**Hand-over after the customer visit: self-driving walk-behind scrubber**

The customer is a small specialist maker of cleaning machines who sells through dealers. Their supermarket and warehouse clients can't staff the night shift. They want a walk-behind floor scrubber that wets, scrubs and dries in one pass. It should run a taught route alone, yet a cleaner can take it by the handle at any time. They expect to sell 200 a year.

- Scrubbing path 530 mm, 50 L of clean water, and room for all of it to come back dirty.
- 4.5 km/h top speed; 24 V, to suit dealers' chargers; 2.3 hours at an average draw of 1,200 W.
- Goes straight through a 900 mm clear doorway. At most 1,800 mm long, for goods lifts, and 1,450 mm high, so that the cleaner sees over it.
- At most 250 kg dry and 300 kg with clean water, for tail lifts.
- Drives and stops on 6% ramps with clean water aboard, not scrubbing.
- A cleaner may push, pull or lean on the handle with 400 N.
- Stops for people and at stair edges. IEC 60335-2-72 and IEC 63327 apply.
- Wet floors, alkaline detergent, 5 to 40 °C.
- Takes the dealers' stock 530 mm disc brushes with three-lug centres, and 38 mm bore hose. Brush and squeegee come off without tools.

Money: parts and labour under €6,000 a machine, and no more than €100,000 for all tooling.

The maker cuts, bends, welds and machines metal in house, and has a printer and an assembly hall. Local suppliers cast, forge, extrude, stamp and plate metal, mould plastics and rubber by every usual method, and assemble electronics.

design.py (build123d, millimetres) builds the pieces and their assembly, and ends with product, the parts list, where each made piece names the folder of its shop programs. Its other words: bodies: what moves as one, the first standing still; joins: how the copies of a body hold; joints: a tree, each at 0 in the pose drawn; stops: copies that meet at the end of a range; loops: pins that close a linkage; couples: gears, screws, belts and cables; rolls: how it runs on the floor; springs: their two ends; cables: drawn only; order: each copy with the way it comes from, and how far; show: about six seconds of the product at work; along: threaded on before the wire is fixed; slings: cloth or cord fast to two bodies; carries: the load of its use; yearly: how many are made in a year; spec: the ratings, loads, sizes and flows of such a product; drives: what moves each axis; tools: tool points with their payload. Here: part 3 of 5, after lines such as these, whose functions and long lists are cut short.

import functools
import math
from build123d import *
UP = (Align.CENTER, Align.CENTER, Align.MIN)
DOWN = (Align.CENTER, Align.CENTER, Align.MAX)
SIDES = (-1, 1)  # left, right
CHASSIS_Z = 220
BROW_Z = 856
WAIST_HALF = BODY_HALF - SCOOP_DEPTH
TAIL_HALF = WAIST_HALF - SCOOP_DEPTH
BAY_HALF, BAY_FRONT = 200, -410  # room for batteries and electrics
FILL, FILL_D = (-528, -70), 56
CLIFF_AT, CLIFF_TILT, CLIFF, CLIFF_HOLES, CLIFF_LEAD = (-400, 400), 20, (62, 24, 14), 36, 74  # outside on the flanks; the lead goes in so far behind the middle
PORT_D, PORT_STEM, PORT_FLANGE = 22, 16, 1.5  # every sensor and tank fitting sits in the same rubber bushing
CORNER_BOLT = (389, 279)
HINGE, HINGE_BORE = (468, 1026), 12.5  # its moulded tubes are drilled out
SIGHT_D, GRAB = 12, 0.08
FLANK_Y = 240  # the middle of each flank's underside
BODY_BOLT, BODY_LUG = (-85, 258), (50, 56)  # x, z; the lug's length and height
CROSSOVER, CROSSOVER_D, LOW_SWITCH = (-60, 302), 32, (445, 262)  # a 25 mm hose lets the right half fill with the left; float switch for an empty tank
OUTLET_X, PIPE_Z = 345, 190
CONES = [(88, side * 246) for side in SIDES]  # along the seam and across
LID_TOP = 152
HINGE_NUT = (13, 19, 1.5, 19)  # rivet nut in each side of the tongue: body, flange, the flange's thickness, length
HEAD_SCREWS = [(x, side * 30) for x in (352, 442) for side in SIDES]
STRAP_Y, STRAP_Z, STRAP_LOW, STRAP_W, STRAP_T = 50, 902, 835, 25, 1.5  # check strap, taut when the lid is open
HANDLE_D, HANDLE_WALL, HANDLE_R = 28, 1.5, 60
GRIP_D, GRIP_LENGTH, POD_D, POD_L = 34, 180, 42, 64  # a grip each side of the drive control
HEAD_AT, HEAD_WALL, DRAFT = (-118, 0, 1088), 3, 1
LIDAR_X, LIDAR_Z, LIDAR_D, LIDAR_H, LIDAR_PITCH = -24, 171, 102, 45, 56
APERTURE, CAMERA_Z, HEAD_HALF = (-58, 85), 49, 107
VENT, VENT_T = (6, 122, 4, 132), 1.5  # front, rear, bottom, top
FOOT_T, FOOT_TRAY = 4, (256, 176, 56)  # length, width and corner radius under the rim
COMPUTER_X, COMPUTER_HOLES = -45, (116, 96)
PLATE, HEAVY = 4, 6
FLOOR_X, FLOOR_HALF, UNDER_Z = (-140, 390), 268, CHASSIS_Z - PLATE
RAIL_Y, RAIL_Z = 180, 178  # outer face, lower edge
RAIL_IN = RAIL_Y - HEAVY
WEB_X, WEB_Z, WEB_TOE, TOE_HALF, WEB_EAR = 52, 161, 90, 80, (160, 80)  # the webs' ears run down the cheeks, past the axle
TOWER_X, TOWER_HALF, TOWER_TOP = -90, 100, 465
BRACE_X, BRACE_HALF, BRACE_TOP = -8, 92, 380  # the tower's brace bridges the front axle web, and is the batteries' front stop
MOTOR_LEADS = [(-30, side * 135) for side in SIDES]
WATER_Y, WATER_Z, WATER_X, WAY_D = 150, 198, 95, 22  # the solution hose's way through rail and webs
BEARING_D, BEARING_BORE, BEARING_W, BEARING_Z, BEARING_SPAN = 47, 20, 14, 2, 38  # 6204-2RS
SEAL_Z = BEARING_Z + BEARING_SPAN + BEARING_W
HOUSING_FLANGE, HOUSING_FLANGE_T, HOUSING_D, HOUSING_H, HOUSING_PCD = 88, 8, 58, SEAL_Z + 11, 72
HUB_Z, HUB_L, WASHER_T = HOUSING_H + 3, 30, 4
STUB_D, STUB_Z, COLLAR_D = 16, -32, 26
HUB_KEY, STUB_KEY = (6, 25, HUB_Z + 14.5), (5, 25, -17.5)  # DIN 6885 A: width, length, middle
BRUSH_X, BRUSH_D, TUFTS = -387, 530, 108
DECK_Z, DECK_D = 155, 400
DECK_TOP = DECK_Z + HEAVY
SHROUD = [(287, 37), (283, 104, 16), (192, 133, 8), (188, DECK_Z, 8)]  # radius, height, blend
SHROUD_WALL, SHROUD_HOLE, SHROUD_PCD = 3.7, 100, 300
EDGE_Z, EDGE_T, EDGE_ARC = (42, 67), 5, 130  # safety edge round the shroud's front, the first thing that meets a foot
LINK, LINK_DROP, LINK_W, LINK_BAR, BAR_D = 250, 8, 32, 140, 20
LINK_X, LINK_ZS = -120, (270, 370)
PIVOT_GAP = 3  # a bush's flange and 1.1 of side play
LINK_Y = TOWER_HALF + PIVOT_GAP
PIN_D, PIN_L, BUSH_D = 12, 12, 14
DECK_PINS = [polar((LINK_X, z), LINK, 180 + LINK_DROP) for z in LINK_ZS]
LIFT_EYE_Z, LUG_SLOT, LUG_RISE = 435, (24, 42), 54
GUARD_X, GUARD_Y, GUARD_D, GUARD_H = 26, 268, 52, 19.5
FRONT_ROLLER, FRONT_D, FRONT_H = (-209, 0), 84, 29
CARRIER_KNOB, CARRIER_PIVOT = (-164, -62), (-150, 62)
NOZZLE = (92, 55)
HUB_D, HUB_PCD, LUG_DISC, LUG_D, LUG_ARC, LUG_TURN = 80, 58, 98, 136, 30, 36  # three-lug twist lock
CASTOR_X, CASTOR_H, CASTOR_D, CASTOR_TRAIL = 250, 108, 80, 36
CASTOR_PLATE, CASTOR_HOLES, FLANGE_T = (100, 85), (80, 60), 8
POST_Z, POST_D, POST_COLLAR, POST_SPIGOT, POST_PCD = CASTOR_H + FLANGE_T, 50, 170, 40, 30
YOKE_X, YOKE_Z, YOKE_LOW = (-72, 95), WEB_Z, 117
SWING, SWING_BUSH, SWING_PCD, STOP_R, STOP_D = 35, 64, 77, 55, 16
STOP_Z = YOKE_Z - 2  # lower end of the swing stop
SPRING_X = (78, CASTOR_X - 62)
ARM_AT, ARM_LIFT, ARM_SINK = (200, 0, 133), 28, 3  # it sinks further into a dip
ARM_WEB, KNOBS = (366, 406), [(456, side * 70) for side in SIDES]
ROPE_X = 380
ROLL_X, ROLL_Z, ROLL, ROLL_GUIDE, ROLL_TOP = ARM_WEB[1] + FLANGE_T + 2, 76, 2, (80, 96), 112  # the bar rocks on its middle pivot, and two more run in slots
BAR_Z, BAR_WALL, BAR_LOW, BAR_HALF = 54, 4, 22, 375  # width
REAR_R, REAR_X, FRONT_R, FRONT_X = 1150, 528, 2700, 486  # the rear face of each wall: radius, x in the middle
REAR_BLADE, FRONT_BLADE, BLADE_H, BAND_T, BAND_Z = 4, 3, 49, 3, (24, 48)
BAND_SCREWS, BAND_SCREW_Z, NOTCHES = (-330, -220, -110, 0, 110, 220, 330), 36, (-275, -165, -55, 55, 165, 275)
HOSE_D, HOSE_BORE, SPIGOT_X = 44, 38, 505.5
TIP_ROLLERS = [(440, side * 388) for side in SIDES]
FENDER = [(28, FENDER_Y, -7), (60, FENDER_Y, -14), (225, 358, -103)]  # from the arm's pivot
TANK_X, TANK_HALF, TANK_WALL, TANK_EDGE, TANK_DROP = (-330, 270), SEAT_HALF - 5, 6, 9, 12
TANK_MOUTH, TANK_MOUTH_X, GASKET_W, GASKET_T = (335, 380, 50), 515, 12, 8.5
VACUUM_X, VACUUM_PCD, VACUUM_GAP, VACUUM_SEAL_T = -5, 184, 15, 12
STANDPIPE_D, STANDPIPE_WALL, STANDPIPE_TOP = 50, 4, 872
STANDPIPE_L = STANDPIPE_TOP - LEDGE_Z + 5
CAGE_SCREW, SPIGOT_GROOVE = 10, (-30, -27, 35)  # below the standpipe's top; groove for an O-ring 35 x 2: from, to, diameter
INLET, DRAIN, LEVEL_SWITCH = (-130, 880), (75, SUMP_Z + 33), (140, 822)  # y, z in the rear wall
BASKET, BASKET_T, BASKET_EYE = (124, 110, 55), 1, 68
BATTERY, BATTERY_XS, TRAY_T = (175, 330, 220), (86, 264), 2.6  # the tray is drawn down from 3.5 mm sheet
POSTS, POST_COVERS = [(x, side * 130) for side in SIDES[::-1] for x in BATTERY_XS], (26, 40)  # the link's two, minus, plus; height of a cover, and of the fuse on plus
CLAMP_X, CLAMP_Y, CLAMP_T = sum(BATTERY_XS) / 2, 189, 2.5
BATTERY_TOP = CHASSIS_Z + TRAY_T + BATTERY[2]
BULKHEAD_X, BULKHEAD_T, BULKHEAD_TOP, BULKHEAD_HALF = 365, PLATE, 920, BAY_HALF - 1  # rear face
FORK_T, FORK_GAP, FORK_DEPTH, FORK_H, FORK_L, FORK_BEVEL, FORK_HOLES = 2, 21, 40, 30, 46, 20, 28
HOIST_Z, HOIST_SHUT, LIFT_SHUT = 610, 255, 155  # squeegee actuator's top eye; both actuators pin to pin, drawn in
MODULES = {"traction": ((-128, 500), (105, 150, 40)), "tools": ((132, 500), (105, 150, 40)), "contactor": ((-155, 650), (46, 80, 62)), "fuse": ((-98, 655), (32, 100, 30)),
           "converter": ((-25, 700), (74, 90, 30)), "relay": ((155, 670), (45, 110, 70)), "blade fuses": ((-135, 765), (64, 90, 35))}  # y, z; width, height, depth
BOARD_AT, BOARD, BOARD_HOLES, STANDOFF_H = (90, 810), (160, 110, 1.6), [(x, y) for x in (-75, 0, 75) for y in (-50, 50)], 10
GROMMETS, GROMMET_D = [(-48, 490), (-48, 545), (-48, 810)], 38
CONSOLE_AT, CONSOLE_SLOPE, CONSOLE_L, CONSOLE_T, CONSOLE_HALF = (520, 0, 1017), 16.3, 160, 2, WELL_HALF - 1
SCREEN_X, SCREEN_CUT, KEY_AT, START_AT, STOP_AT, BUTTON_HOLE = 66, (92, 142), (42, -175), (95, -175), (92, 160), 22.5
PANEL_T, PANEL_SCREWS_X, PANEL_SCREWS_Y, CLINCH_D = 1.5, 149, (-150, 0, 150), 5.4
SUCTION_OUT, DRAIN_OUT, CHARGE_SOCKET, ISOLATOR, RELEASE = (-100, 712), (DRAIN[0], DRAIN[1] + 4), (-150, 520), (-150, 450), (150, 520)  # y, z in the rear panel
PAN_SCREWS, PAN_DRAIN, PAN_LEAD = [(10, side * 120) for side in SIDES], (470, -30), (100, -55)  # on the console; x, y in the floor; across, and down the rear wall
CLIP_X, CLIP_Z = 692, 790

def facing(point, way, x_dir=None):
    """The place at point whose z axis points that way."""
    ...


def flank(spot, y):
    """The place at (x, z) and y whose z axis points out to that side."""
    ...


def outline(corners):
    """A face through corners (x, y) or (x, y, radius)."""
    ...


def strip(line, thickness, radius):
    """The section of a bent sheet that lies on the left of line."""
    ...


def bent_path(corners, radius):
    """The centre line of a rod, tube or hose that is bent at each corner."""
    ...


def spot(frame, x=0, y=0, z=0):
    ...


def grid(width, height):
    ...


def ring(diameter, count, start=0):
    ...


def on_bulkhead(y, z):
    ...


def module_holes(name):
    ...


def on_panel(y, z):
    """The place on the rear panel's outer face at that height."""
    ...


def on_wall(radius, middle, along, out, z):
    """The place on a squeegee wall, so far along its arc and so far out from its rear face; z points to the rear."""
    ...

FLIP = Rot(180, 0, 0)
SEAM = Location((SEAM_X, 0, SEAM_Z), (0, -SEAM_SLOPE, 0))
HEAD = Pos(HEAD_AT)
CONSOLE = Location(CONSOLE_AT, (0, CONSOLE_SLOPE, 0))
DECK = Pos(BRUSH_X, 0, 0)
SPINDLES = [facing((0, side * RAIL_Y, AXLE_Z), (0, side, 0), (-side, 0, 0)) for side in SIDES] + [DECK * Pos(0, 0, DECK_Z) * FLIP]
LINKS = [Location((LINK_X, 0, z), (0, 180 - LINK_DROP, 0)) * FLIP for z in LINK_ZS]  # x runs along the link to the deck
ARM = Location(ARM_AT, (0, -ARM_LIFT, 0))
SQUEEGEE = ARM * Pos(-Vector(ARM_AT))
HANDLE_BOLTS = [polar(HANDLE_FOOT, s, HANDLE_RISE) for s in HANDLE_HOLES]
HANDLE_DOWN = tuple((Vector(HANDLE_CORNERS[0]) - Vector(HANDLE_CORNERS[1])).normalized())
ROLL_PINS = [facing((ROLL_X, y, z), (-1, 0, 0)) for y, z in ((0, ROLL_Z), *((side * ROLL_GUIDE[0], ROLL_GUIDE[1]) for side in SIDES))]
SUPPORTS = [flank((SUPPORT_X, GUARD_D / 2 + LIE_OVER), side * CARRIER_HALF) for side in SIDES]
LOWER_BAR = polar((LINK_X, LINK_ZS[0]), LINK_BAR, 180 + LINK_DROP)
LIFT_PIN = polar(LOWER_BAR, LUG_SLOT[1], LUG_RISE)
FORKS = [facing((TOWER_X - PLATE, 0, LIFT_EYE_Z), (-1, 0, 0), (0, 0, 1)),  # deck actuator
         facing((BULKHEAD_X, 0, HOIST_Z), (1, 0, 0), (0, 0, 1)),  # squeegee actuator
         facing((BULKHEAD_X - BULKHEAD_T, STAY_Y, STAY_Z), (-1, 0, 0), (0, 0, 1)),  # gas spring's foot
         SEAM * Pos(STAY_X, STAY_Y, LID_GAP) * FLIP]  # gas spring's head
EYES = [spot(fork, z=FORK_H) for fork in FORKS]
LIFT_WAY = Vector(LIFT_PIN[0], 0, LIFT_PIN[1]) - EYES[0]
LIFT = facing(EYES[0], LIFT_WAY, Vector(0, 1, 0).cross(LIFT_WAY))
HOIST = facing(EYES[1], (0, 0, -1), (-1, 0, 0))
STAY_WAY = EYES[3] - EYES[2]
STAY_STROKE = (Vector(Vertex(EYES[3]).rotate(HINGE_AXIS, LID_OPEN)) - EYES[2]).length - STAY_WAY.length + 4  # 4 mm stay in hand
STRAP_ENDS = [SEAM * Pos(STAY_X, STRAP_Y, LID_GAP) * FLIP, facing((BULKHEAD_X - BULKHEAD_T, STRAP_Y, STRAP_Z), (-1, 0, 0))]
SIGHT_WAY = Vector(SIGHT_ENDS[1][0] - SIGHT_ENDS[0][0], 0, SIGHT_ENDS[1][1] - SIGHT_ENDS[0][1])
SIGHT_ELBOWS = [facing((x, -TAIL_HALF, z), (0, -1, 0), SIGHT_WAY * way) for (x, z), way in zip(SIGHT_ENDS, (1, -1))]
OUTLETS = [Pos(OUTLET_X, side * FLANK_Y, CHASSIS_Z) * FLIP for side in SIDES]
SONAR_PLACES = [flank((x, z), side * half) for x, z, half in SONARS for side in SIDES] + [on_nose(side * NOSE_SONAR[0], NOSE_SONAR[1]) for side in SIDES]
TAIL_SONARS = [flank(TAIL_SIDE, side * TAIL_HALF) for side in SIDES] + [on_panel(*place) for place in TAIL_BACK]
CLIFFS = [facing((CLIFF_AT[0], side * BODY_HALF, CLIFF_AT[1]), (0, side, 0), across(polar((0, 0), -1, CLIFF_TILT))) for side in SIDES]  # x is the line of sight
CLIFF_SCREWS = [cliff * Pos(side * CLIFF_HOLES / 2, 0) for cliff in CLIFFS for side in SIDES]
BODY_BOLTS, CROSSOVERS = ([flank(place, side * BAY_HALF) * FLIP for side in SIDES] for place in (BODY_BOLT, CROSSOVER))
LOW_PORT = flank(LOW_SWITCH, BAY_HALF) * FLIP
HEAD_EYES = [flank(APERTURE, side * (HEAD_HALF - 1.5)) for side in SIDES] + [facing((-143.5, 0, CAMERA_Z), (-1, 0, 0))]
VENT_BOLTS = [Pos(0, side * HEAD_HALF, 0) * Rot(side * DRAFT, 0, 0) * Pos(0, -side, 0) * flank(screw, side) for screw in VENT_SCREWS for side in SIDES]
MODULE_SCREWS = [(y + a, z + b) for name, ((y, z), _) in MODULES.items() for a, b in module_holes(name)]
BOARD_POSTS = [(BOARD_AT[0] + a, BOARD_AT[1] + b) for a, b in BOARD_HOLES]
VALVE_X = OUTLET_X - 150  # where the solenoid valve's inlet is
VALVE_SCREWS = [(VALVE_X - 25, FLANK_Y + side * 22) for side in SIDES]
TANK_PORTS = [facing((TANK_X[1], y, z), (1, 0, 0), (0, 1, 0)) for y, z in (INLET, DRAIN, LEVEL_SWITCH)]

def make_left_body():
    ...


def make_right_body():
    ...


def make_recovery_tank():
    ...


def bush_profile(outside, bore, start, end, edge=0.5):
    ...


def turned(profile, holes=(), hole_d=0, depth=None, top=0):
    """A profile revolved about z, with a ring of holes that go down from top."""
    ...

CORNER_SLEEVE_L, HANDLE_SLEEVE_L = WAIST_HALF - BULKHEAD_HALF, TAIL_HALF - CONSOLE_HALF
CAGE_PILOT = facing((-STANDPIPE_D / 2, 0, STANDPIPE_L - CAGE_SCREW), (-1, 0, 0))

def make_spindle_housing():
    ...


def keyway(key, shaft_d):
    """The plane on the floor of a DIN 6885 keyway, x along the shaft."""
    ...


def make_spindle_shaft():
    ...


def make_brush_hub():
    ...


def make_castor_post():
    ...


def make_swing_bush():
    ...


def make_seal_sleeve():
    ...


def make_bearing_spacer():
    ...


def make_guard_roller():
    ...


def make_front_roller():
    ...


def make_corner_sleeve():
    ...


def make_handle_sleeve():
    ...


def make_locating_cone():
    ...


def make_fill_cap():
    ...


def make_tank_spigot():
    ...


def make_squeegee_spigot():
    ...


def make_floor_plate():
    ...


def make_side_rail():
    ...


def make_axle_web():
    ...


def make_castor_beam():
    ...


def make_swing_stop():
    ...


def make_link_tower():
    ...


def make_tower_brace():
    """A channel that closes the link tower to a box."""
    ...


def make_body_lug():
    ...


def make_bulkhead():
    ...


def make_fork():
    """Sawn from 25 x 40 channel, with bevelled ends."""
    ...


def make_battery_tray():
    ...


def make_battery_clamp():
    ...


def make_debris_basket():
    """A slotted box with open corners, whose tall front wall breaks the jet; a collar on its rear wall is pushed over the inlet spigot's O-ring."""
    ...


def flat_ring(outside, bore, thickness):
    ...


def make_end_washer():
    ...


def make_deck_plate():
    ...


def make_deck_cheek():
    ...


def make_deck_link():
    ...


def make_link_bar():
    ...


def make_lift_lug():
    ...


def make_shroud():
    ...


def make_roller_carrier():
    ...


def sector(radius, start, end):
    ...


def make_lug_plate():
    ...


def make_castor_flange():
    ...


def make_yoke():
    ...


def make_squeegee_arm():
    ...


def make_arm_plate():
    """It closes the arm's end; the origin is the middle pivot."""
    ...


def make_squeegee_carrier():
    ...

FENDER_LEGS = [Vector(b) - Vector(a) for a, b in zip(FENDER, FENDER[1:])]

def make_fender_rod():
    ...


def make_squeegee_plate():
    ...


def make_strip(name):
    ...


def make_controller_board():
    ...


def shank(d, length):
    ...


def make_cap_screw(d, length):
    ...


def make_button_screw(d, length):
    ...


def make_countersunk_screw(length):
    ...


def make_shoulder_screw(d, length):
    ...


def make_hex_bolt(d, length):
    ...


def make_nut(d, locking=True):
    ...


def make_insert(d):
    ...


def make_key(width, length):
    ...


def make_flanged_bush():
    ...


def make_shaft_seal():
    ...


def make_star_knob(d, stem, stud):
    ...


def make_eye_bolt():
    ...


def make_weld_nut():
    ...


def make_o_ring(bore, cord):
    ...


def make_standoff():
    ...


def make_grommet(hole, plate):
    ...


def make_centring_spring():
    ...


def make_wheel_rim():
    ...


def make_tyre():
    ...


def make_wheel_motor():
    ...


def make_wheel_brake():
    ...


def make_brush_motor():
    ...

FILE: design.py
def make_gearbox_output():
    with BuildPart() as output:
        add(turned([(0, STUB_Z - 6), (19, STUB_Z - 6), (19, STUB_Z), (15, STUB_Z), (15, -4), (STUB_D / 2 + 0.5, -4), (STUB_D / 2 + 0.01, -4.5), (STUB_D / 2 + 0.01, STUB_Z - 1), (0, STUB_Z - 1)]))
        with Locations((0, 0, STUB_Z - 1)):
            Box(STUB_D / 2 + 2.3, STUB_KEY[0], 40, align=(Align.MIN, Align.CENTER, Align.MIN), mode=Mode.SUBTRACT)
    return output.part


LUG_Z = DECK_Z - HUB_Z - HUB_L - PLATE  # the lugs' underside, which presses the brush down
BRISTLE_H = 44


def make_brush_back():
    with BuildPart() as back:
        add(turned([(42, BRISTLE_H), (BRUSH_D / 2, BRISTLE_H), (BRUSH_D / 2, 58), (135, 66), (128, 56), (90, 56), (82, LUG_Z + 10), (LUG_DISC / 2 + 0.5, LUG_Z + 10), (LUG_DISC / 2 + 0.5, LUG_Z), (42, LUG_Z)],
                   ring(2 * math.hypot(*NOZZLE), 12), 14))
        for height, arc in ((PLATE + 0.3, (-LUG_ARC / 2 - 0.3, LUG_TURN + LUG_ARC / 2 + 1)), (20, (LUG_TURN - LUG_ARC / 2 - 1, LUG_TURN + LUG_ARC / 2 + 1))):
            with BuildSketch(Plane.XY.offset(LUG_Z)):
                add([sector(LUG_D / 2 + 0.5, turn + arc[0], turn + arc[1]) for turn in (60, 180, 300)])
            extrude(amount=height, mode=Mode.SUBTRACT)
    return back.part


def make_bristles():
    with BuildPart() as bristles:
        with Locations((0, 0, BRISTLE_H)):
            Cylinder(BRUSH_D / 2, 2, align=DOWN)
            Cylinder(130, 2, align=DOWN, mode=Mode.SUBTRACT)
        with PolarLocations(BRUSH_D / 2 - 7, TUFTS):  # the outer tufts flare
            add(Solid.extrude(Face(Wire.make_circle(5.6, Plane((17, 0, 0)))), (-17, 0, BRISTLE_H - 1)))
        for radius, count in ((232, 54), (192, 44), (152, 34)):
            with PolarLocations(radius, count):
                Cylinder(10, BRISTLE_H - 1, align=UP)
    return bristles.part


def make_actuator_housing(shut):
    with BuildPart() as housing:
        with BuildSketch(Plane.XY.offset(24)):
            with Locations((0, 19)):
                SlotCenterToCenter(38, 42, rotation=90)
        extrude(amount=28)
        fillet(housing.edges().filter_by(GeomType.CIRCLE), 2.5)
        Box(16, 20, 25, align=UP)
        with Locations(Rot(90, 0, 0)):
            Cylinder(10, 20)
            Cylinder(3.1, 20, mode=Mode.SUBTRACT)
        with Locations((0, 0, 50)):
            Cylinder(16.5, shut - 74, align=UP)
            with Locations((0, 38)):  # motor
                Cylinder(17, 60, align=UP)
            Cylinder(10.1, shut, align=UP, mode=Mode.SUBTRACT)
    return housing.part


def make_actuator_rod(shut):
    """The eye is the origin."""
    with BuildPart() as rod:
        with Locations((0, 0, 9)):
            Cylinder(10, shut - 41, align=DOWN)
        chamfer(rod.edges().group_by(Axis.Z)[-1], 2)
        with Locations(Rot(90, 0, 0)):
            Cylinder(3.1, 30, mode=Mode.SUBTRACT)
    return rod.part


def spring_eye():
    with BuildPart() as eye:
        with Locations(Rot(90, 0, 0)):
            Cylinder(9, 20)
            Cylinder(3.1, 20, mode=Mode.SUBTRACT)
    return eye.part


def make_gas_spring_rod():
    with BuildPart() as rod:
        add(turned([(0, 6), (4, 6), (4, STAY_STROKE + 42), (7.9, STAY_STROKE + 42), (7.9, STAY_STROKE + 52), (0, STAY_STROKE + 52)]))
        add(spring_eye())
    return rod.part


def make_gas_spring_tube():
    """Its eye is the origin, and the tube hangs below it."""
    end = 34 - STAY_WAY.length
    with BuildPart() as tube:
        add(turned([(4.05, end), (9.5, end), (9.5, -24), (5, -20), (5, -6), (0, -6), (0, -28), (8, -28), (8, end + 8), (4.05, end + 8)]))
        add(spring_eye())
    return tube.part


def make_check_strap():
    """Folded, as it hangs under the shut lid."""
    (x0, _, z0), (x1, _, z1) = (spot(STRAP_ENDS[0], along) for along in (14, -16))
    wall = BULKHEAD_X - BULKHEAD_T
    with BuildPart() as strap:
        with BuildSketch(Plane.XZ.offset(-STRAP_Y)):
            add(strip([(x0, z0), (x1, z1), (x1, STRAP_LOW), (wall, STRAP_LOW), (wall, STRAP_Z + 14)], STRAP_T, 4))
        extrude(amount=STRAP_W / 2, both=True)
        with Locations(*STRAP_ENDS):
            Cylinder(3.2, 4 * STRAP_T, mode=Mode.SUBTRACT)
    return strap.part


def make_castor_plate():
    with BuildPart() as plate:
        with BuildSketch():
            RectangleRounded(*CASTOR_PLATE, 7.5)
            with GridLocations(*CASTOR_HOLES, 2, 2):
                Circle(4.5, mode=Mode.SUBTRACT)
        extrude(amount=-3)
        add(turned([(0, -3), (29, -3), (23, -7.9), (6, -7.9), (6, -15.7), (9, -15.7), (6, -18.5), (0, -18.5)]))  # ball race and king pin
    return plate.part


def make_castor_fork():
    axle = (CASTOR_TRAIL, CASTOR_D / 2 - CASTOR_H)
    with BuildPart() as fork:
        with BuildSketch(Plane.YZ):
            add(strip([(22.5, -CASTOR_H), (22.5, -13), (-22.5, -13), (-22.5, -CASTOR_H)], 2.5, 3.5))
        extrude(amount=CASTOR_D, both=True)
        with BuildSketch(Plane.XZ):
            with Locations(axle):
                Circle(13)
            with Locations((0, -18)):
                Rectangle(64, 10)
            make_hull()
        extrude(amount=CASTOR_D, both=True, mode=Mode.INTERSECT)
        add(turned([(6.1, -13), (32, -13), (29, -8), (6.1, -8)]))
        Cylinder(6.1, 40, mode=Mode.SUBTRACT)
        with Locations(flank(axle, 1) * Pos(0, 0, -1)):
            Cylinder(5, 56)
        with BuildSketch(*[Plane(flank(axle, side * 22.5)) for side in SIDES]):
            RegularPolygon(8, 6, major_radius=False)
        extrude(amount=6.5)
    return fork.part


def make_castor_wheel():
    r = CASTOR_D / 2
    half = [(5.1, 19.8), (11, 19.8), (11, 8), (r - 13, 8), (r - 10, 15), (r - 4, 15), (r, 11)]
    return turned(half + [(x, -z) for x, z in half[::-1]])


def make_battery():
    length, width, height = BATTERY
    with BuildPart() as battery:
        with BuildSketch():
            RectangleRounded(length, width, 8)
        extrude(amount=height)
        fillet(battery.edges().group_by(Axis.Z)[0], 5)
        with BuildSketch(Plane.XY.offset(height - 24)):  # the lid's seam
            Rectangle(length + 2, width + 2)
            RectangleRounded(length - 2, width - 2, 7, mode=Mode.SUBTRACT)
        extrude(amount=1.5, mode=Mode.SUBTRACT)
        with Locations((0, 0, height)):
            with GridLocations(1, 2 * POSTS[0][1], 1, 2):
                Cylinder(9, 18, align=UP)
            with GridLocations(1, 36, 1, 6):
                Cylinder(9, 3, align=UP)
    return battery.part


def make_module(name):
    """A driver, relay, converter or fuse box in its case, on a flange; terminals face the rear."""
    width, height, depth = MODULES[name][1]
    with BuildPart() as module:
        with BuildSketch():
            RectangleRounded(width, height, 4)
            with Locations(*module_holes(name)):
                Circle(2.25, mode=Mode.SUBTRACT)
        extrude(amount=3)
        if name == "contactor":
            Cylinder(width / 2 - 1, depth - 10, align=UP)
        else:
            Box(width, height - 26, depth - 10, align=UP)
        with Locations((0, 0, depth - 10)):
            if name in ("contactor", "fuse"):
                with GridLocations(1, height / 3, 1, 2):
                    Cylinder(4, 10, align=UP)
            else:
                with Locations((0, height / 2 - 22)):
                    Box(width - 8, 14, 10, align=UP)
                with Locations((0, -10)), GridLocations(9, 1, int(width // 9), 1):
                    Box(2, height - 52, 8, align=UP)
    return module.part


def make_panel_button(head, height):
    return turned([(0, -16), (11, -16), (11, 0), (15, 0), (15, 5), (9, 7), (9, height - 10), (head / 2, height - 10), (head / 2, height - 5), (head / 2 - 5, height), (0, height)])


def make_key_switch():
    with BuildPart() as switch:
        add(turned([(0, -16), (11, -16), (11, 0), (15, 0), (14, 14), (0, 14)]))
        with BuildSketch(Plane.YZ):
            add(outline([(-4, 13), (4, 13), (4, 24), (11, 28, 3), (11, 48, 6), (-11, 48, 6), (-11, 28, 3), (-4, 24)]))
        extrude(amount=2, both=True)
    return switch.part


def make_contact_block():
    with BuildPart() as block:
        Cylinder(15, 8, align=DOWN)
        with Locations((0, 0, -8)):
            Box(38, 30, 36, align=DOWN)
        Cylinder(11, 16, align=DOWN, mode=Mode.SUBTRACT)
    return block.part


def make_screen():
    with BuildPart() as screen:
        with BuildSketch():
            RectangleRounded(SCREEN_CUT[0] + 14, SCREEN_CUT[1] + 14, 5)
        extrude(amount=5)
        with Locations((0, 0, 5)):
            Box(68, 112, 1, mode=Mode.SUBTRACT)
        with BuildSketch():
            RectangleRounded(SCREEN_CUT[0] - 0.6, SCREEN_CUT[1] - 0.6, 3)
        extrude(amount=-28)
        with Locations(*[(0, side * (SCREEN_CUT[1] / 2 - 1), -CONSOLE_T - 0.1) for side in SIDES]):  # sprung catches
            Box(20, 3.2, 6, align=DOWN)
    return screen.part


def make_sonar():
    r = PORT_STEM / 2
    return turned([(0, -26), (r - 1, -26), (r, -25), (r, PORT_FLANGE), (11, PORT_FLANGE), (10.5, PORT_FLANGE + 1.2), (7, PORT_FLANGE + 1.2), (7, PORT_FLANGE), (0, PORT_FLANGE)])


def make_cliff_sensor():
    """It looks along x."""
    with BuildPart() as sensor:
        with BuildSketch():
            RectangleRounded(*CLIFF[:2], 3)
            with GridLocations(CLIFF_HOLES, 1, 2, 1):
                Circle(3.3, mode=Mode.SUBTRACT)
        extrude(amount=CLIFF[2])
        with Locations((CLIFF[0] / 2, 0, CLIFF[2] / 2)):  # window
            Box(2, 16, 8, mode=Mode.SUBTRACT)
    return sensor.part


def skirt_radius(z):
    (r0, z0), (r1, z1, _) = SHROUD[:2]
    return r0 + (r1 - r0) * (z - z0) / (z1 - z0)


def make_safety_edge():
    with BuildPart() as edge:
        with BuildSketch(Plane.XZ.rotated((0, 0, 180 - EDGE_ARC / 2))):
            add(outline([*((skirt_radius(z), z) for z in EDGE_Z[::-1]), *((skirt_radius(z) + EDGE_T, z, EDGE_T - 1) for z in EDGE_Z)]))
        revolve(axis=Axis.Z, revolution_arc=EDGE_ARC)
    return edge.part


def make_drive_control():
    """The upper shell, on the crossbar: a thumb stick on top, and a hold-to-run paddle for the fingers."""
    with BuildPart() as pod:
        with Locations(Rot(0, 90, 0)):
            Cylinder(POD_D / 2, POD_L)
        Box(16, POD_D + 4, 24)
        with Locations((0, 0, POD_D / 2 - 2)):
            add(turned([(0, 0), (9, 0), (4, 6), (4, 9), (8, 10), (7, 13), (0, 13)]))
        with Locations((0, POD_D / 2 - 4, 9)):
            Box(POD_L - 8, 16, 4, align=(Align.CENTER, Align.MIN, Align.MIN))
        with Locations(Rot(0, 90, 0)):
            Cylinder(HANDLE_D / 2, POD_L, mode=Mode.SUBTRACT)
        with GridLocations(1, HANDLE_D + 8, 1, 2):
            Cylinder(2, 22, mode=Mode.SUBTRACT)
        split(bisect_by=Plane.XY.offset(0.5))
    return pod.part


def make_control_clamp():
    with BuildPart() as clamp:
        with Locations(Rot(0, 90, 0)):
            Cylinder(HANDLE_D / 2 + 3, 16)
        Box(16, POD_D + 4, 14)
        with Locations(Rot(0, 90, 0)):
            Cylinder(HANDLE_D / 2, 16, mode=Mode.SUBTRACT)
        with GridLocations(1, HANDLE_D + 8, 1, 2):
            Cylinder(2.2, 40, mode=Mode.SUBTRACT)
            with Locations((0, 0, -7)):
                Cylinder(3.8, 20, align=DOWN, mode=Mode.SUBTRACT)
        split(bisect_by=Plane.XY.offset(-0.5), keep=Keep.BOTTOM)
    return clamp.part


def make_isolator():
    """Its neck comes through the panel from inside."""
    with BuildPart() as switch:
        with Locations((0, 0, -PANEL_T)):
            Box(48, 48, 30, align=DOWN)
            with Locations((0, 0, -30)), GridLocations(26, 1, 2, 1):
                Cylinder(4, 12, align=DOWN)
        add(turned([(0, -PANEL_T), (11, -PANEL_T), (11, 8), (6, 8), (6, 10), (0, 10)]))
        with Locations((0, 0, 10)):
            Box(6, 20, 14, align=UP)
    return switch.part


def make_release_knob():
    return turned([(0, -45), (7, -45), (7, -16), (11, -16), (11, 0), (15, 0), (15, 4), (4, 4), (4, 16), (17, 22), (17, 28), (12, 32), (0, 32)])


def make_terminal_cover(height):
    """It is stretched 3% over the post; z = 0 is the battery's top."""
    return turned([(8.75, 0), (14, 0), (14, height - 4), (10, height), (0, height), (0, 18), (8.75, 18)])


def make_pan_drain():
    return turned([(3, -34), (4.2, -34), (4.9, -28), (4.5, -27), (4.5, -14), (5, -14), (5, 0), (9, 0), (8, 1), (3, 1)])


def make_hose_tail():
    """Drawn at its free size, 0.8 over its hole."""
    r = CROSSOVER_D / 2 + 0.4
    return turned([(10.5, -9), (r - 1, -9), (r, -7), (r, 0), (21, 0), (21, 3), (12.5, 3), (12.5, 22), (13.5, 23), (12, 30), (10.5, 30)])


def make_port_bushing():
    """Drawn at its free size: 0.8 over the hole and 0.5 under the stem."""
    outside, bore = PORT_D / 2 + 0.4, PORT_STEM / 2 - 0.25
    return turned([(bore, -8), (outside - 1, -8), (outside, -6), (outside, 0), (14, 0), (13.5, PORT_FLANGE), (bore, PORT_FLANGE)])


def make_lidar_base():
    with BuildPart() as base:
        add(turned([(0, 0), (LIDAR_D / 2, 0), (LIDAR_D / 2, 12), (12, 12), (12, 30), (0, 30)], grid(LIDAR_PITCH, LIDAR_PITCH), 4, 9, 9))
    return base.part


def make_lidar_head():
    r = LIDAR_D / 2
    with BuildPart() as head:
        add(turned([(12.1, 12.1), (20, 12.1), (20, 13), (r, 13), (r - 1, LIDAR_H - 4), (r - 5, LIDAR_H), (0, LIDAR_H), (0, 30.1), (12.1, 30.1)]))
        with Locations(*[facing((-r, side * 12, 28), (1, 0, 0)) for side in SIDES]):  # sender and receiver
            Cylinder(7, 8, mode=Mode.SUBTRACT)
    return head.part


def make_computer():
    with BuildPart() as computer:
        with BuildSketch():
            RectangleRounded(COMPUTER_HOLES[0] + 10, COMPUTER_HOLES[1] + 10, 4)
            with GridLocations(*COMPUTER_HOLES, 2, 2):
                Circle(2, mode=Mode.SUBTRACT)
        extrude(amount=2)
        Box(COMPUTER_HOLES[0] - 12, COMPUTER_HOLES[1] + 10, 28, align=UP)
        with Locations((0, 0, 28)), GridLocations(1, 8, 1, 13):
            Box(COMPUTER_HOLES[0] - 12, 2, 10, align=UP)
    return computer.part


def make_vacuum_motor():
    """The fan's inlet face is z = 0; the ears lie VACUUM_GAP below the tank."""
    ear = 8 - VACUUM_GAP
    with BuildPart() as motor:
        add(turned([(0, -22), (22, -22), (22, 0), (68, 0), (72.5, -5), (72.5, -62), (52, -72), (48, -72), (48, -128), (40, -146), (0, -146)]))
        with BuildSketch(Plane.XY.offset(ear)):
            with PolarLocations(VACUUM_PCD / 2 - 12, 3):
                SlotCenterToCenter(24, 22)
            with Locations(*ring(VACUUM_PCD, 3)):
                Circle(3.3, mode=Mode.SUBTRACT)
        extrude(amount=-4)
        with Locations(facing((30, 30, -44), (0, 1, 0))):  # exhaust horn
            Cylinder(17, 65, align=UP)
            with Locations((0, 0, 65)):
                Cylinder(14, 30, align=DOWN, mode=Mode.SUBTRACT)
    return motor.part


def make_silencer():
    return turned([(17.5, 0), (21, 0), (30, 18), (30, 90), (14, 90), (14, 20), (16.5, 20), (16.5, 3)])

def make_float_cage():
    """A head on the standpipe with a port that looks down into a cage; the rising ball shuts it."""
    with BuildPart() as cage:
        with BuildSketch(Plane.XY.offset(-20)):
            with Locations((35, 0)):
                SlotCenterToCenter(70, 60)
        extrude(amount=44)
        with BuildSketch():
            with Locations((35, 0)):
                SlotCenterToCenter(70, 40)
        extrude(amount=20, mode=Mode.SUBTRACT)
        Cylinder(STANDPIPE_D / 2 + 0.15, 20, align=DOWN, mode=Mode.SUBTRACT)
        with Locations(Pos(0, 0, -STANDPIPE_L) * CAGE_PILOT):
            Cylinder(1.4, 12, mode=Mode.SUBTRACT)
        with Locations((70, 0)):
            Cylinder(18, 20, align=DOWN, mode=Mode.SUBTRACT)
            with Locations((0, 0, -20)), PolarLocations(26.5, 6):
                Box(3, 6, 64, align=DOWN)
            with Locations((0, 0, -84)):
                Cylinder(28.5, 3, align=DOWN)
    return cage.part


def make_float_ball():
    with BuildPart() as ball:
        Sphere(24)
    return ball.part


def make_lid_seal():
    """A hollow sponge bulb, drawn solid, whose carrier clips over the rim of the tank's mouth."""
    length, width, corner = TANK_MOUTH
    with BuildPart() as seal:
        for out, low, high in ((GASKET_W, 0, GASKET_T), (0, -TANK_WALL, 0), (1.5, -TANK_WALL - 3.5, -TANK_WALL - 0.5), (0, -TANK_WALL - 0.5, -TANK_WALL)):
            with BuildSketch(Plane.XY.offset(low)):
                RectangleRounded(length + 2 * out, width + 2 * out, corner + out)
                RectangleRounded(length - 8, width - 8, corner - 4, mode=Mode.SUBTRACT)
            extrude(amount=high - low)
    return seal.part


def make_level_switch():
    return turned([(0, -48), (6, -48), (7.5, -45), (7.5, -28), (3, -24), (3, -16), (PORT_STEM / 2, -14), (PORT_STEM / 2, PORT_FLANGE), (12, PORT_FLANGE), (12, 8), (0, 8)])


def make_sight_elbow():
    with BuildPart() as elbow:
        with Locations((0, 0, PORT_FLANGE)):
            Box(30, 28, 18.5, align=UP)
            fillet(elbow.edges(), 3)
            Cylinder(PORT_STEM / 2, 13.5, align=DOWN)
        with Locations((0, 0, 14)):
            Cylinder(4, 26, align=DOWN, mode=Mode.SUBTRACT)
        with Locations(facing((0, 0, 10), (1, 0, 0))):
            Cylinder(4, 15, align=UP, mode=Mode.SUBTRACT)
            with Locations((0, 0, 5)):
                Cylinder((SIGHT_D - GRAB) / 2, 10, align=UP, mode=Mode.SUBTRACT)
    return elbow.part


PIPE_THREAD = 21  # G1/2, to the whole millimetre


def barb(piece_bore=8):
    return turned([(piece_bore / 2, 0), (6, 0), (6, 26), (6.8, 27), (5.5, 34), (piece_bore / 2, 34)])


def make_tank_outlet(tee):
    """It is pushed up into the tank's floor; the barb points to +y, and the tee's G1/2 port to +x."""
    rise = CHASSIS_Z - PIPE_Z
    with BuildPart() as outlet:
        add(turned([(0, -13), (13, -13), (13, rise - PORT_FLANGE), (PORT_STEM / 2, rise - PORT_FLANGE), (PORT_STEM / 2, rise + 9), (0, rise + 9)]))
        with Locations(facing((0, 0, WATER_Z - PIPE_Z), (0, 1, 0))):
            add(barb())
            Cylinder(4, 20, align=UP, mode=Mode.SUBTRACT)
        if tee:
            with Locations(facing((0, 0, 0), (1, 0, 0))):
                Cylinder(PIPE_THREAD / 2, 36, align=UP)
                Cylinder(6, 36, align=UP, mode=Mode.SUBTRACT)
        with Locations((0, 0, -8)):
            Cylinder(6, 60, align=UP, mode=Mode.SUBTRACT)
    return outlet.part


def inline(length, male=True):
    """A valve or filter body along x: a G1/2 socket at the origin and a G1/2 nipple beyond length."""
    with BuildPart() as body:
        with BuildSketch(Plane.YZ):
            RegularPolygon(13.5, 6, major_radius=False)
        extrude(amount=length)
        with Locations(facing((0, 0, 0), (1, 0, 0))):
            if male:
                Cylinder(PIPE_THREAD / 2, length + 12, align=UP)
            Cylinder(PIPE_THREAD / 2, 13, align=UP, mode=Mode.SUBTRACT)
            Cylinder(6, length + (12 if male else -6), align=UP, mode=Mode.SUBTRACT)
    return body.part


def make_ball_valve():
    with BuildPart() as valve:
        add(inline(50))
        with Locations((28, 0, -12)):
            Cylinder(5, 10, align=DOWN)
            with Locations((0, 0, -10)):
                Box(40, 8, 8, align=DOWN)
    return valve.part


def make_filter():
    with BuildPart() as strainer:
        add(inline(76))
        with Locations((42, 0, -10)):
            Cylinder(21, 48, align=DOWN)
            Cylinder(18, 40, align=DOWN, mode=Mode.SUBTRACT)
            Cylinder(20, 3, align=DOWN)
            Cylinder(5, 12, mode=Mode.SUBTRACT)
    return strainer.part


def make_solenoid_valve():
    with BuildPart() as valve:
        add(inline(50, male=False))
        with Locations(facing((42, 0, 0), (1, 0, 0))):
            add(barb())
            Cylinder(4, 20, align=UP, mode=Mode.SUBTRACT)
        with Locations((25, 0, -12)):  # coil
            Box(30, 28, 34, align=DOWN)
        with Locations((25, 0, UNDER_Z - PIPE_Z)):  # foot
            Box(20, 16, 14, align=DOWN)
            Box(20, 56, 2.5, align=DOWN)
            with GridLocations(1, 44, 1, 2):
                Cylinder(1.7, 8, mode=Mode.SUBTRACT)
    return valve.part


def make_nozzle():
    return turned([(3, -16), (5, -16), (5, 0), (9, 0), (9, 6), (6, 6), (6, 22), (6.8, 23), (5.5, 30), (3, 30)])


DRAIN_WAY = [(TANK_X[1] + 8, *DRAIN), (490, *DRAIN), (CLIP_X, DRAIN[0], DRAIN[1] + 29), (CLIP_X, DRAIN[0], CLIP_Z + 62)]


def make_drain_hose():
    path = bent_path(DRAIN_WAY, 62)
    with BuildPart() as hose:
        with BuildSketch(Plane(path @ 0, z_dir=path % 0)):
            Circle(HOSE_D / 2)
            Circle(HOSE_BORE / 2, mode=Mode.SUBTRACT)
        sweep(path=path)
    return hose.part


# ---------------------------------------------------------------- assembly
def up(z):
    return Pos(0, 0, z)


def seated(places, z=0):
    return [place * up(z) for place in places]


def under(places, z):
    """The same places on the far side of a stack z thick, turned round."""
    return [place * up(-z) * FLIP for place in places]


if __name__ == "__main__":
    housing_bolts = [spindle * Pos(x, y, HOUSING_FLANGE_T) for spindle in SPINDLES for x, y in ring(HOUSING_PCD, 4, 45)]
    bearings = [spindle * up(BEARING_Z + k * BEARING_SPAN) for spindle in SPINDLES for k in range(2)]
    pivots = [flank(pin, side * LINK_Y) for pin in ((LINK_X, LINK_ZS[0]), DECK_PINS[0], (LINK_X, LINK_ZS[1]), DECK_PINS[1], ARM_AT[::2]) for side in SIDES]
    fork_screws = [fork * Pos(side * FORK_HOLES / 2, 0, FORK_T) for fork in FORKS for side in SIDES]
    pins = [flank((eye.X, eye.Z), 1) * up(eye.Y - 1 + FORK_GAP / 2 + FORK_T) for eye in EYES]
    lift_pin = flank(LIFT_PIN, FORK_GAP / 2 + PLATE)
    deck_guards = [DECK * Pos(GUARD_X, side * GUARD_Y, DECK_Z) * FLIP for side in SIDES]
    tip_guards = [SQUEEGEE * Pos(x, y, BAR_Z + PLATE) for x, y in TIP_ROLLERS]
    carrier = DECK * up(DECK_TOP + PLATE)
    castor = Pos(CASTOR_X, 0, CASTOR_H)
    corner_bolts = [flank(CORNER_BOLT, side * WAIST_HALF) for side in SIDES]
    corner_insides = under(corner_bolts, CORNER_SLEEVE_L + BULKHEAD_T)
    handle_bolts = [facing((x, side * TAIL_HALF, z), (0, side, 0), HANDLE_DOWN) for x, z in HANDLE_BOLTS for side in SIDES]
    roll_pins, supports = ([SQUEEGEE * place for place in places] for places in (ROLL_PINS, SUPPORTS))
    hinges = [flank(HINGE, side * (WAIST_HALF + HINGE_NUT[2])) for side in SIDES]
    vents = [HEAD * Pos(0, y, 0) * Rot(90 + side * DRAFT, 0, 0) for side, y in zip(SIDES, (-HEAD_HALF, HEAD_HALF + VENT_T))]
    vent_bolts = [HEAD * place * up(VENT_T) for place in VENT_BOLTS]
    foot_screws = [SEAM * Pos(x, y, LID_TOP + FOOT_T) for x, y in HEAD_SCREWS]
    lidar = HEAD * Pos(LIDAR_X, 0, LIDAR_Z)
    water = Pos(0, FLANK_Y, PIPE_Z)
    forward = Rot(0, 0, 180)
    buttons = [CONSOLE * Pos(place) for place in (KEY_AT, START_AT, STOP_AT)]
    charge, isolator, release = (on_panel(*place) for place in (CHARGE_SOCKET, ISOLATOR, RELEASE))
    posts = [Pos(x, y, BATTERY_TOP) for x, y in POSTS]
    fenders = [ARM * Plane((FENDER[0][0], side * FENDER[0][1], FENDER[0][2]), (a := Vector(FENDER_LEGS[0].X, 0, FENDER_LEGS[0].Z)),
                           a.cross(Vector(FENDER_LEGS[1].X, side * FENDER_LEGS[1].Y, FENDER_LEGS[1].Z))).location for side in SIDES]
    band_screws = [SQUEEGEE * on_wall(REAR_R, REAR_X, s, REAR_BLADE + BAND_T, BAND_SCREW_Z) for s in BAND_SCREWS]
    band_screws += [SQUEEGEE * on_wall(FRONT_R, FRONT_X, s, -BAR_WALL - FRONT_BLADE - BAND_T, BAND_SCREW_Z) * FLIP for s in BAND_SCREWS]

    def at(places, piece):
        return [place * piece for place in places]

    m8_nut, m6_nut, m8_washer, m6_washer = make_nut(8), make_nut(6), flat_ring(24, 8.4, 2), flat_ring(18, 6.4, 1.6)
    m8_plain_nut = make_nut(8, locking=False)

    assembly = Compound(children=[
        up(UNDER_Z) * make_floor_plate(),  # Floor plate-1
        *at([Pos(0, y, 0) * Rot(90, 0, 0) for y in (-RAIL_IN, RAIL_Y)], make_side_rail()),  # Side rail
        *at([Pos(), forward], make_axle_web()),  # Axle web
        Pos() * make_castor_beam(),  # Castor beam-1
        Pos(CASTOR_X, 0, 0) * make_castor_post(),  # Castor post-1
        Pos(CASTOR_X + STOP_R, 0, STOP_Z) * make_swing_stop(),  # Swing stop-1
        Pos() * make_link_tower(),  # Link tower-1
        Pos() * make_tower_brace(),  # Tower brace-1
        *at([Pos(BODY_BOLT[0], y, CHASSIS_Z) * Rot(90, 0, 0) for y in (PLATE - BAY_HALF, BAY_HALF)], make_body_lug()),  # Body lug
        Pos() * make_bulkhead(),  # Bulkhead-1
        *at(FORKS, make_fork()),  # Fork
        *at(fork_screws[:6], make_button_screw(6, 16)),  # Fork screw
        *at(under(fork_screws[:6], FORK_T + PLATE), m6_nut),  # Fork nut
        *at(fork_screws[6:], make_button_screw(6, 10)),  # Lid fork screw
        *at(pins, make_cap_screw(6, 35)),  # Fork pin
        *at(under(pins, FORK_GAP + 2 * FORK_T), m6_nut),  # Fork pin nut

        *at(SPINDLES, make_spindle_housing()),  # Spindle housing
        *at(SPINDLES, make_spindle_shaft()),  # Spindle shaft
        *at(bearings, turned(bush_profile(28.6, BEARING_BORE, 0, BEARING_W, 0.3))),  # Bearing inner ring
        *at(bearings, turned(bush_profile(BEARING_D, 28.8, 0, BEARING_W, 0.3))),  # Bearing outer ring
        *at(seated(SPINDLES, SEAL_Z + 1), make_shaft_seal()),  # Shaft seal
        *at(SPINDLES, make_seal_sleeve()),  # Seal sleeve
        *at(SPINDLES, make_bearing_spacer()),  # Bearing spacer
        *at([spindle * keyway(HUB_KEY, BEARING_BORE).location for spindle in SPINDLES], make_key(*HUB_KEY[:2])),  # Hub key
        *at([spindle * keyway(STUB_KEY, STUB_D).location for spindle in SPINDLES], make_key(*STUB_KEY[:2])),  # Drive key
        *at(seated(SPINDLES, HUB_Z + HUB_L), make_end_washer()),  # End washer
        *at(seated(SPINDLES, HUB_Z + HUB_L + WASHER_T), flat_ring(13, 8.4, 0.8)),  # Lock washer
        *at(seated(SPINDLES, HUB_Z + HUB_L + WASHER_T + 0.8), make_button_screw(8, 20)),  # End screw
        *at(housing_bolts, make_cap_screw(6, 25)),  # Housing screw
        *at(SPINDLES[:2], make_wheel_motor()),  # Wheel motor
        *at(SPINDLES[:2], make_wheel_brake()),  # Wheel brake and encoder
        *at(SPINDLES[:2], make_gearbox_output()),  # Wheel motor output
        *at(SPINDLES[:2], make_wheel_rim()),  # Wheel rim
        *at(SPINDLES[:2], make_tyre()),  # Tyre

        *at([link * Pos(0, y, 0) * Rot(90, 0, 0) for link in LINKS for y in (LINK_Y + HEAVY, -LINK_Y)], make_deck_link()),  # Deck link
        *at([link * Pos(LINK_BAR, 0, 0) * Rot(90, 0, 0) for link in LINKS], make_link_bar()),  # Link bar
        *at([Pos(LOWER_BAR[0], y, LOWER_BAR[1]) * Rot(90, 0, 0) * Rot(0, 0, LUG_RISE) for y in (-FORK_GAP / 2, FORK_GAP / 2 + PLATE)], make_lift_lug()),  # Lift lug
        *at(pivots + seated(roll_pins, 2), make_flanged_bush()),  # Pivot bush
        *at(seated(pivots, PIN_L - PIVOT_GAP) + seated(roll_pins, PIN_L), make_shoulder_screw(PIN_D, PIN_L)),  # Pivot screw
        *at(under(pivots, PIVOT_GAP + PLATE) + under(roll_pins, PLATE), make_nut(10)),  # Pivot nut
        LIFT * make_actuator_housing(LIFT_SHUT),  # Deck actuator-1
        LIFT * up(LIFT_WAY.length) * make_actuator_rod(LIFT_SHUT),  # Deck actuator rod-1
        lift_pin * make_cap_screw(6, 40),  # Lift pin-1
        under([lift_pin], FORK_GAP + 2 * PLATE + 0.5)[0] * m6_nut,  # Lift pin nut-1
        DECK * up(DECK_Z) * make_deck_plate(),  # Deck plate-1
        *at([DECK * Pos(0, y, 0) * Rot(90, 0, 0) for y in (PLATE - TOWER_HALF, TOWER_HALF)], make_deck_cheek()),  # Deck cheek
        SPINDLES[2] * make_brush_motor(),  # Brush motor-1
        SPINDLES[2] * make_gearbox_output(),  # Brush motor output-1
        SPINDLES[2] * make_brush_hub(),  # Brush hub-1
        SPINDLES[2] * up(HUB_Z + HUB_L) * make_lug_plate(),  # Lug plate-1
        *at([SPINDLES[2] * Pos(x, y, HUB_Z + HUB_L + PLATE) for x, y in ring(HUB_PCD, 3, 60)], make_cap_screw(6, 16)),  # Lug screw
        DECK * make_brush_back(),  # Brush back-1
        DECK * make_bristles(),  # Bristles-1
        DECK * make_shroud(),  # Shroud-1
        DECK * make_safety_edge(),  # Safety edge-1
        *at([DECK * Pos(x, y, DECK_Z - SHROUD_WALL) * FLIP for x, y in ring(SHROUD_PCD, 4, 45)], m6_washer),  # Shroud washer
        *at([DECK * Pos(x, y, DECK_Z - SHROUD_WALL - 1.6) * FLIP for x, y in ring(SHROUD_PCD, 4, 45)], make_button_screw(6, 12)),  # Shroud screw
        DECK * Pos(*NOZZLE, DECK_TOP) * make_nozzle(),  # Water nozzle-1
        *at([DECK * Pos(*NOZZLE, DECK_Z) * FLIP, Pos(*PAN_DRAIN, BULKHEAD_TOP) * FLIP], make_nut(10, locking=False)),  # Nozzle nut
        DECK * up(DECK_TOP) * make_roller_carrier(),  # Roller carrier-1
        carrier * Pos(CARRIER_PIVOT) * make_button_screw(6, 10),  # Carrier screw-1
        carrier * Pos(CARRIER_KNOB) * make_star_knob(6, 46, 10),  # Carrier knob-1
        carrier * Pos(*FRONT_ROLLER, 0.2) * make_front_roller(),  # Front roller-1
        *at(seated(deck_guards, 0.2), make_guard_roller()),  # Guard roller
        *at(seated(tip_guards, 0.2), make_guard_roller()),  # Tip roller
        *at(seated(supports, 0.2), make_guard_roller()),  # Support wheel
        *at(seated(deck_guards + tip_guards + [carrier * Pos(FRONT_ROLLER)] + supports, 20), make_shoulder_screw(10, 20)),  # Roller screw
        *at(under(deck_guards, HEAVY) + under(tip_guards + [carrier * Pos(FRONT_ROLLER)] + supports, PLATE), m8_plain_nut),  # Roller nut

        castor * make_castor_flange(),  # Castor flange-1
        *at([castor * Pos(x, y) * FLIP for x, y in ring(POST_PCD, 4, 45)], make_countersunk_screw(20)),  # Post screw
        castor * make_castor_plate(),  # Castor plate-1
        castor * make_castor_fork(),  # Castor fork-1
        Pos(CASTOR_X + CASTOR_TRAIL, 0, CASTOR_D / 2) * Rot(90, 0, 0) * make_castor_wheel(),  # Castor wheel-1
        *at([castor * Pos(x, y, -3) * FLIP for x, y in grid(*CASTOR_HOLES)], make_cap_screw(8, 12)),  # Castor screw
        Pos(CASTOR_X, 0, 0) * make_yoke(),  # Yoke-1
        Pos(CASTOR_X, 0, 0) * make_swing_bush(),  # Swing bush-1
        *at([Pos(CASTOR_X + x, y, YOKE_Z - 8) * FLIP for x, y in ring(SWING_PCD, 4, 45)], make_cap_screw(4, 12)),  # Bush screw
        *at([Pos(x, 0, YOKE_Z - 10) * FLIP for x in SPRING_X], make_shoulder_screw(8, 10)),  # Spring post
        *at([Pos(x, 0, YOKE_Z + PLATE) for x in SPRING_X], m6_nut),  # Spring post nut
        Pos(SPRING_X[0], 0, YOKE_Z - 9.2) * make_centring_spring(),  # Centring spring-1
        ARM * make_squeegee_arm(),  # Squeegee arm-1
        *at(fenders, make_fender_rod()),  # Fender rod
        SQUEEGEE * facing((ARM_WEB[1], 0, ROLL_Z), (1, 0, 0), (0, 1, 0)) * make_arm_plate(),  # Arm plate-1
        *at(seated(roll_pins, PIN_L - 1.5), flat_ring(19, 13, 1.5)),  # Roll shim
        SQUEEGEE * make_squeegee_carrier(),  # Squeegee carrier-1
        SQUEEGEE * Pos(ROPE_X, 0, BAR_Z + PLATE + HEAVY) * make_eye_bolt(),  # Rope eye-1
        SQUEEGEE * Pos(ROPE_X, 0, BAR_Z + PLATE) * FLIP * make_nut(6, locking=False),  # Rope eye nut-1
        SQUEEGEE * up(BAR_Z) * make_squeegee_plate(),  # Squeegee plate-1
        SQUEEGEE * make_strip("rear wall"),  # Rear wall-1
        SQUEEGEE * make_strip("front wall"),  # Front wall-1
        SQUEEGEE * make_strip("rear blade"),  # Rear blade-1
        SQUEEGEE * make_strip("front blade"),  # Front blade-1
        SQUEEGEE * make_strip("rear band"),  # Rear band-1
        SQUEEGEE * make_strip("front band"),  # Front band-1
        *at(band_screws, make_button_screw(4, 12)),  # Band screw
        SQUEEGEE * Pos(SPIGOT_X, 0, BAR_Z + PLATE) * make_squeegee_spigot(),  # Squeegee spigot-1
        *at([SQUEEGEE * Pos(x, y, BAR_Z + 2 * PLATE) for x, y in KNOBS], make_star_knob(8, 12, 20)),  # Squeegee knob
        *at([SQUEEGEE * Pos(x, y, BAR_Z) * FLIP for x, y in KNOBS], make_weld_nut()),  # Knob nut
        HOIST * make_actuator_housing(HOIST_SHUT),  # Squeegee actuator-1
        HOIST * up(HOIST_SHUT) * make_actuator_rod(HOIST_SHUT),  # Squeegee actuator rod-1

        Pos() * make_left_body(),  # Left body-1
        Pos() * make_right_body(),  # Right body-1
        *at(BODY_BOLTS, make_insert(8)),  # Body insert
        *at(seated(BODY_BOLTS, PLATE), m8_washer),  # Body washer
        *at(seated(BODY_BOLTS, PLATE + 2), make_hex_bolt(8, 20)),  # Body screw
        *at(SONAR_PLACES + [HEAD * eye for eye in HEAD_EYES[:2]] + TAIL_SONARS, make_sonar()),  # Sonar
        *at(SONAR_PLACES + SIGHT_ELBOWS + OUTLETS + [TANK_PORTS[2], LOW_PORT] + [HEAD * eye for eye in HEAD_EYES] + TAIL_SONARS, make_port_bushing()),  # Port bushing
        *at(CLIFFS, make_cliff_sensor()),  # Cliff sensor
        *at(seated(CLIFF_SCREWS, CLIFF[2]), make_cap_screw(6, 25)),  # Cliff screw
        *at(CROSSOVERS, make_hose_tail()),  # Hose tail
        *at(under(corner_bolts, 0), make_corner_sleeve()),  # Corner sleeve
        *at(corner_bolts + corner_insides, m8_washer),  # Corner washer
        *at(seated(corner_bolts, 2), make_hex_bolt(8, 110)),  # Corner bolt
        *at(seated(corner_insides, 2), m8_nut),  # Corner nut
        *at(under(handle_bolts, 0), make_handle_sleeve()),  # Handle sleeve
        *at([SEAM * Pos(x, y) for x, y in CONES], make_locating_cone()),  # Locating cone
        Pos(*FILL, BROW_Z) * make_fill_cap(),  # Fill cap-1
        *at(SIGHT_ELBOWS, make_sight_elbow()),  # Sight elbow
        SIGHT_ELBOWS[0] * facing((5, 0, 10), (1, 0, 0)) * flat_ring(SIGHT_D, 8, SIGHT_WAY.length - 10),  # Sight tube-1
        Pos(OUTLET_X, -FLANK_Y, PIPE_Z) * make_tank_outlet(False),  # Tank elbow-1
        water * Pos(OUTLET_X, 0, 0) * forward * make_tank_outlet(True),  # Tank tee-1
        water * Pos(OUTLET_X - 24, 0, 0) * forward * make_ball_valve(),  # Ball valve-1
        water * Pos(OUTLET_X - 74, 0, 0) * forward * make_filter(),  # Water filter-1
        water * Pos(VALVE_X, 0, 0) * forward * make_solenoid_valve(),  # Solenoid valve-1
        *at([Pos(x, y, UNDER_Z - 2.5) * FLIP for x, y in VALVE_SCREWS], make_cap_screw(3, 6)),  # Valve screw

        Pos(CLAMP_X, 0, CHASSIS_Z) * make_battery_tray(),  # Battery tray-1
        *at([Pos(x, 0, CHASSIS_Z + TRAY_T) for x in BATTERY_XS], make_battery()),  # Battery
        Pos(CLAMP_X, 0, BATTERY_TOP) * make_battery_clamp(),  # Battery clamp-1
        *at(posts[:3], make_terminal_cover(POST_COVERS[0])),  # Terminal cover
        posts[3] * make_terminal_cover(POST_COVERS[1]),  # Terminal fuse-1
        *at([Pos(CLAMP_X, side * CLAMP_Y, UNDER_Z + 241) for side in SIDES], turned([*shank(8, 250), (0, 0)])),  # Clamp rod
        *at([Pos(CLAMP_X, side * CLAMP_Y, UNDER_Z) * FLIP for side in SIDES], m8_plain_nut),  # Rod nut
        *at([Pos(CLAMP_X, side * CLAMP_Y, BATTERY_TOP + CLAMP_T) for side in SIDES], m8_nut),  # Clamp nut
        on_bulkhead(*MODULES["traction"][0]) * make_module("traction"),  # Traction driver-1
        on_bulkhead(*MODULES["tools"][0]) * make_module("tools"),  # Tool driver-1
        on_bulkhead(*MODULES["contactor"][0]) * make_module("contactor"),  # Contactor-1
        on_bulkhead(*MODULES["fuse"][0]) * make_module("fuse"),  # Main fuse-1
        on_bulkhead(*MODULES["converter"][0]) * make_module("converter"),  # Converter-1
        on_bulkhead(*MODULES["relay"][0]) * make_module("relay"),  # Safety relay-1
        on_bulkhead(*MODULES["blade fuses"][0]) * make_module("blade fuses"),  # Fuse box-1
        *at([on_bulkhead(y, z) * up(3) for y, z in MODULE_SCREWS], make_cap_screw(4, 8)),  # Module screw
        *at([on_bulkhead(y, z) for y, z in BOARD_POSTS], make_standoff()),  # Standoff
        on_bulkhead(*BOARD_AT) * up(STANDOFF_H) * make_controller_board(),  # Controller board-1
        *at([on_bulkhead(y, z) * up(STANDOFF_H + BOARD[2]) for y, z in BOARD_POSTS], make_cap_screw(3, 6)),  # Board screw
        *at([on_bulkhead(y, z) for y, z in GROMMETS] + [flank(CROSSOVER, side * BRACE_HALF) for side in SIDES], make_grommet(GROMMET_D, PLATE)),  # Grommet
        *at([Pos(x, y, CHASSIS_Z) for x, y in MOTOR_LEADS] + [facing((side * (WEB_X + PLATE), WATER_Y, WATER_Z), (side, 0, 0)) for side in SIDES], make_grommet(WAY_D, PLATE)),  # Chassis grommet
        *at([flank((x, WATER_Z), side * RAIL_Y) for x, side in ((OUTLET_X, -1), (OUTLET_X, 1), (WATER_X, 1))], make_grommet(WAY_D, HEAVY)),  # Rail grommet

        Pos() * make_recovery_tank(),  # Recovery tank-1
        *at(TANK_PORTS[:2], make_tank_spigot()),  # Tank spigot
        TANK_PORTS[0] * up(sum(SPIGOT_GROOVE[:2]) / 2) * make_o_ring(SPIGOT_GROOVE[2], 2),  # Spigot ring-1
        Pos(TANK_X[1] - TANK_WALL - BASKET[0] / 2, INLET[0], INLET[1] - BASKET_EYE) * make_debris_basket(),  # Debris basket-1
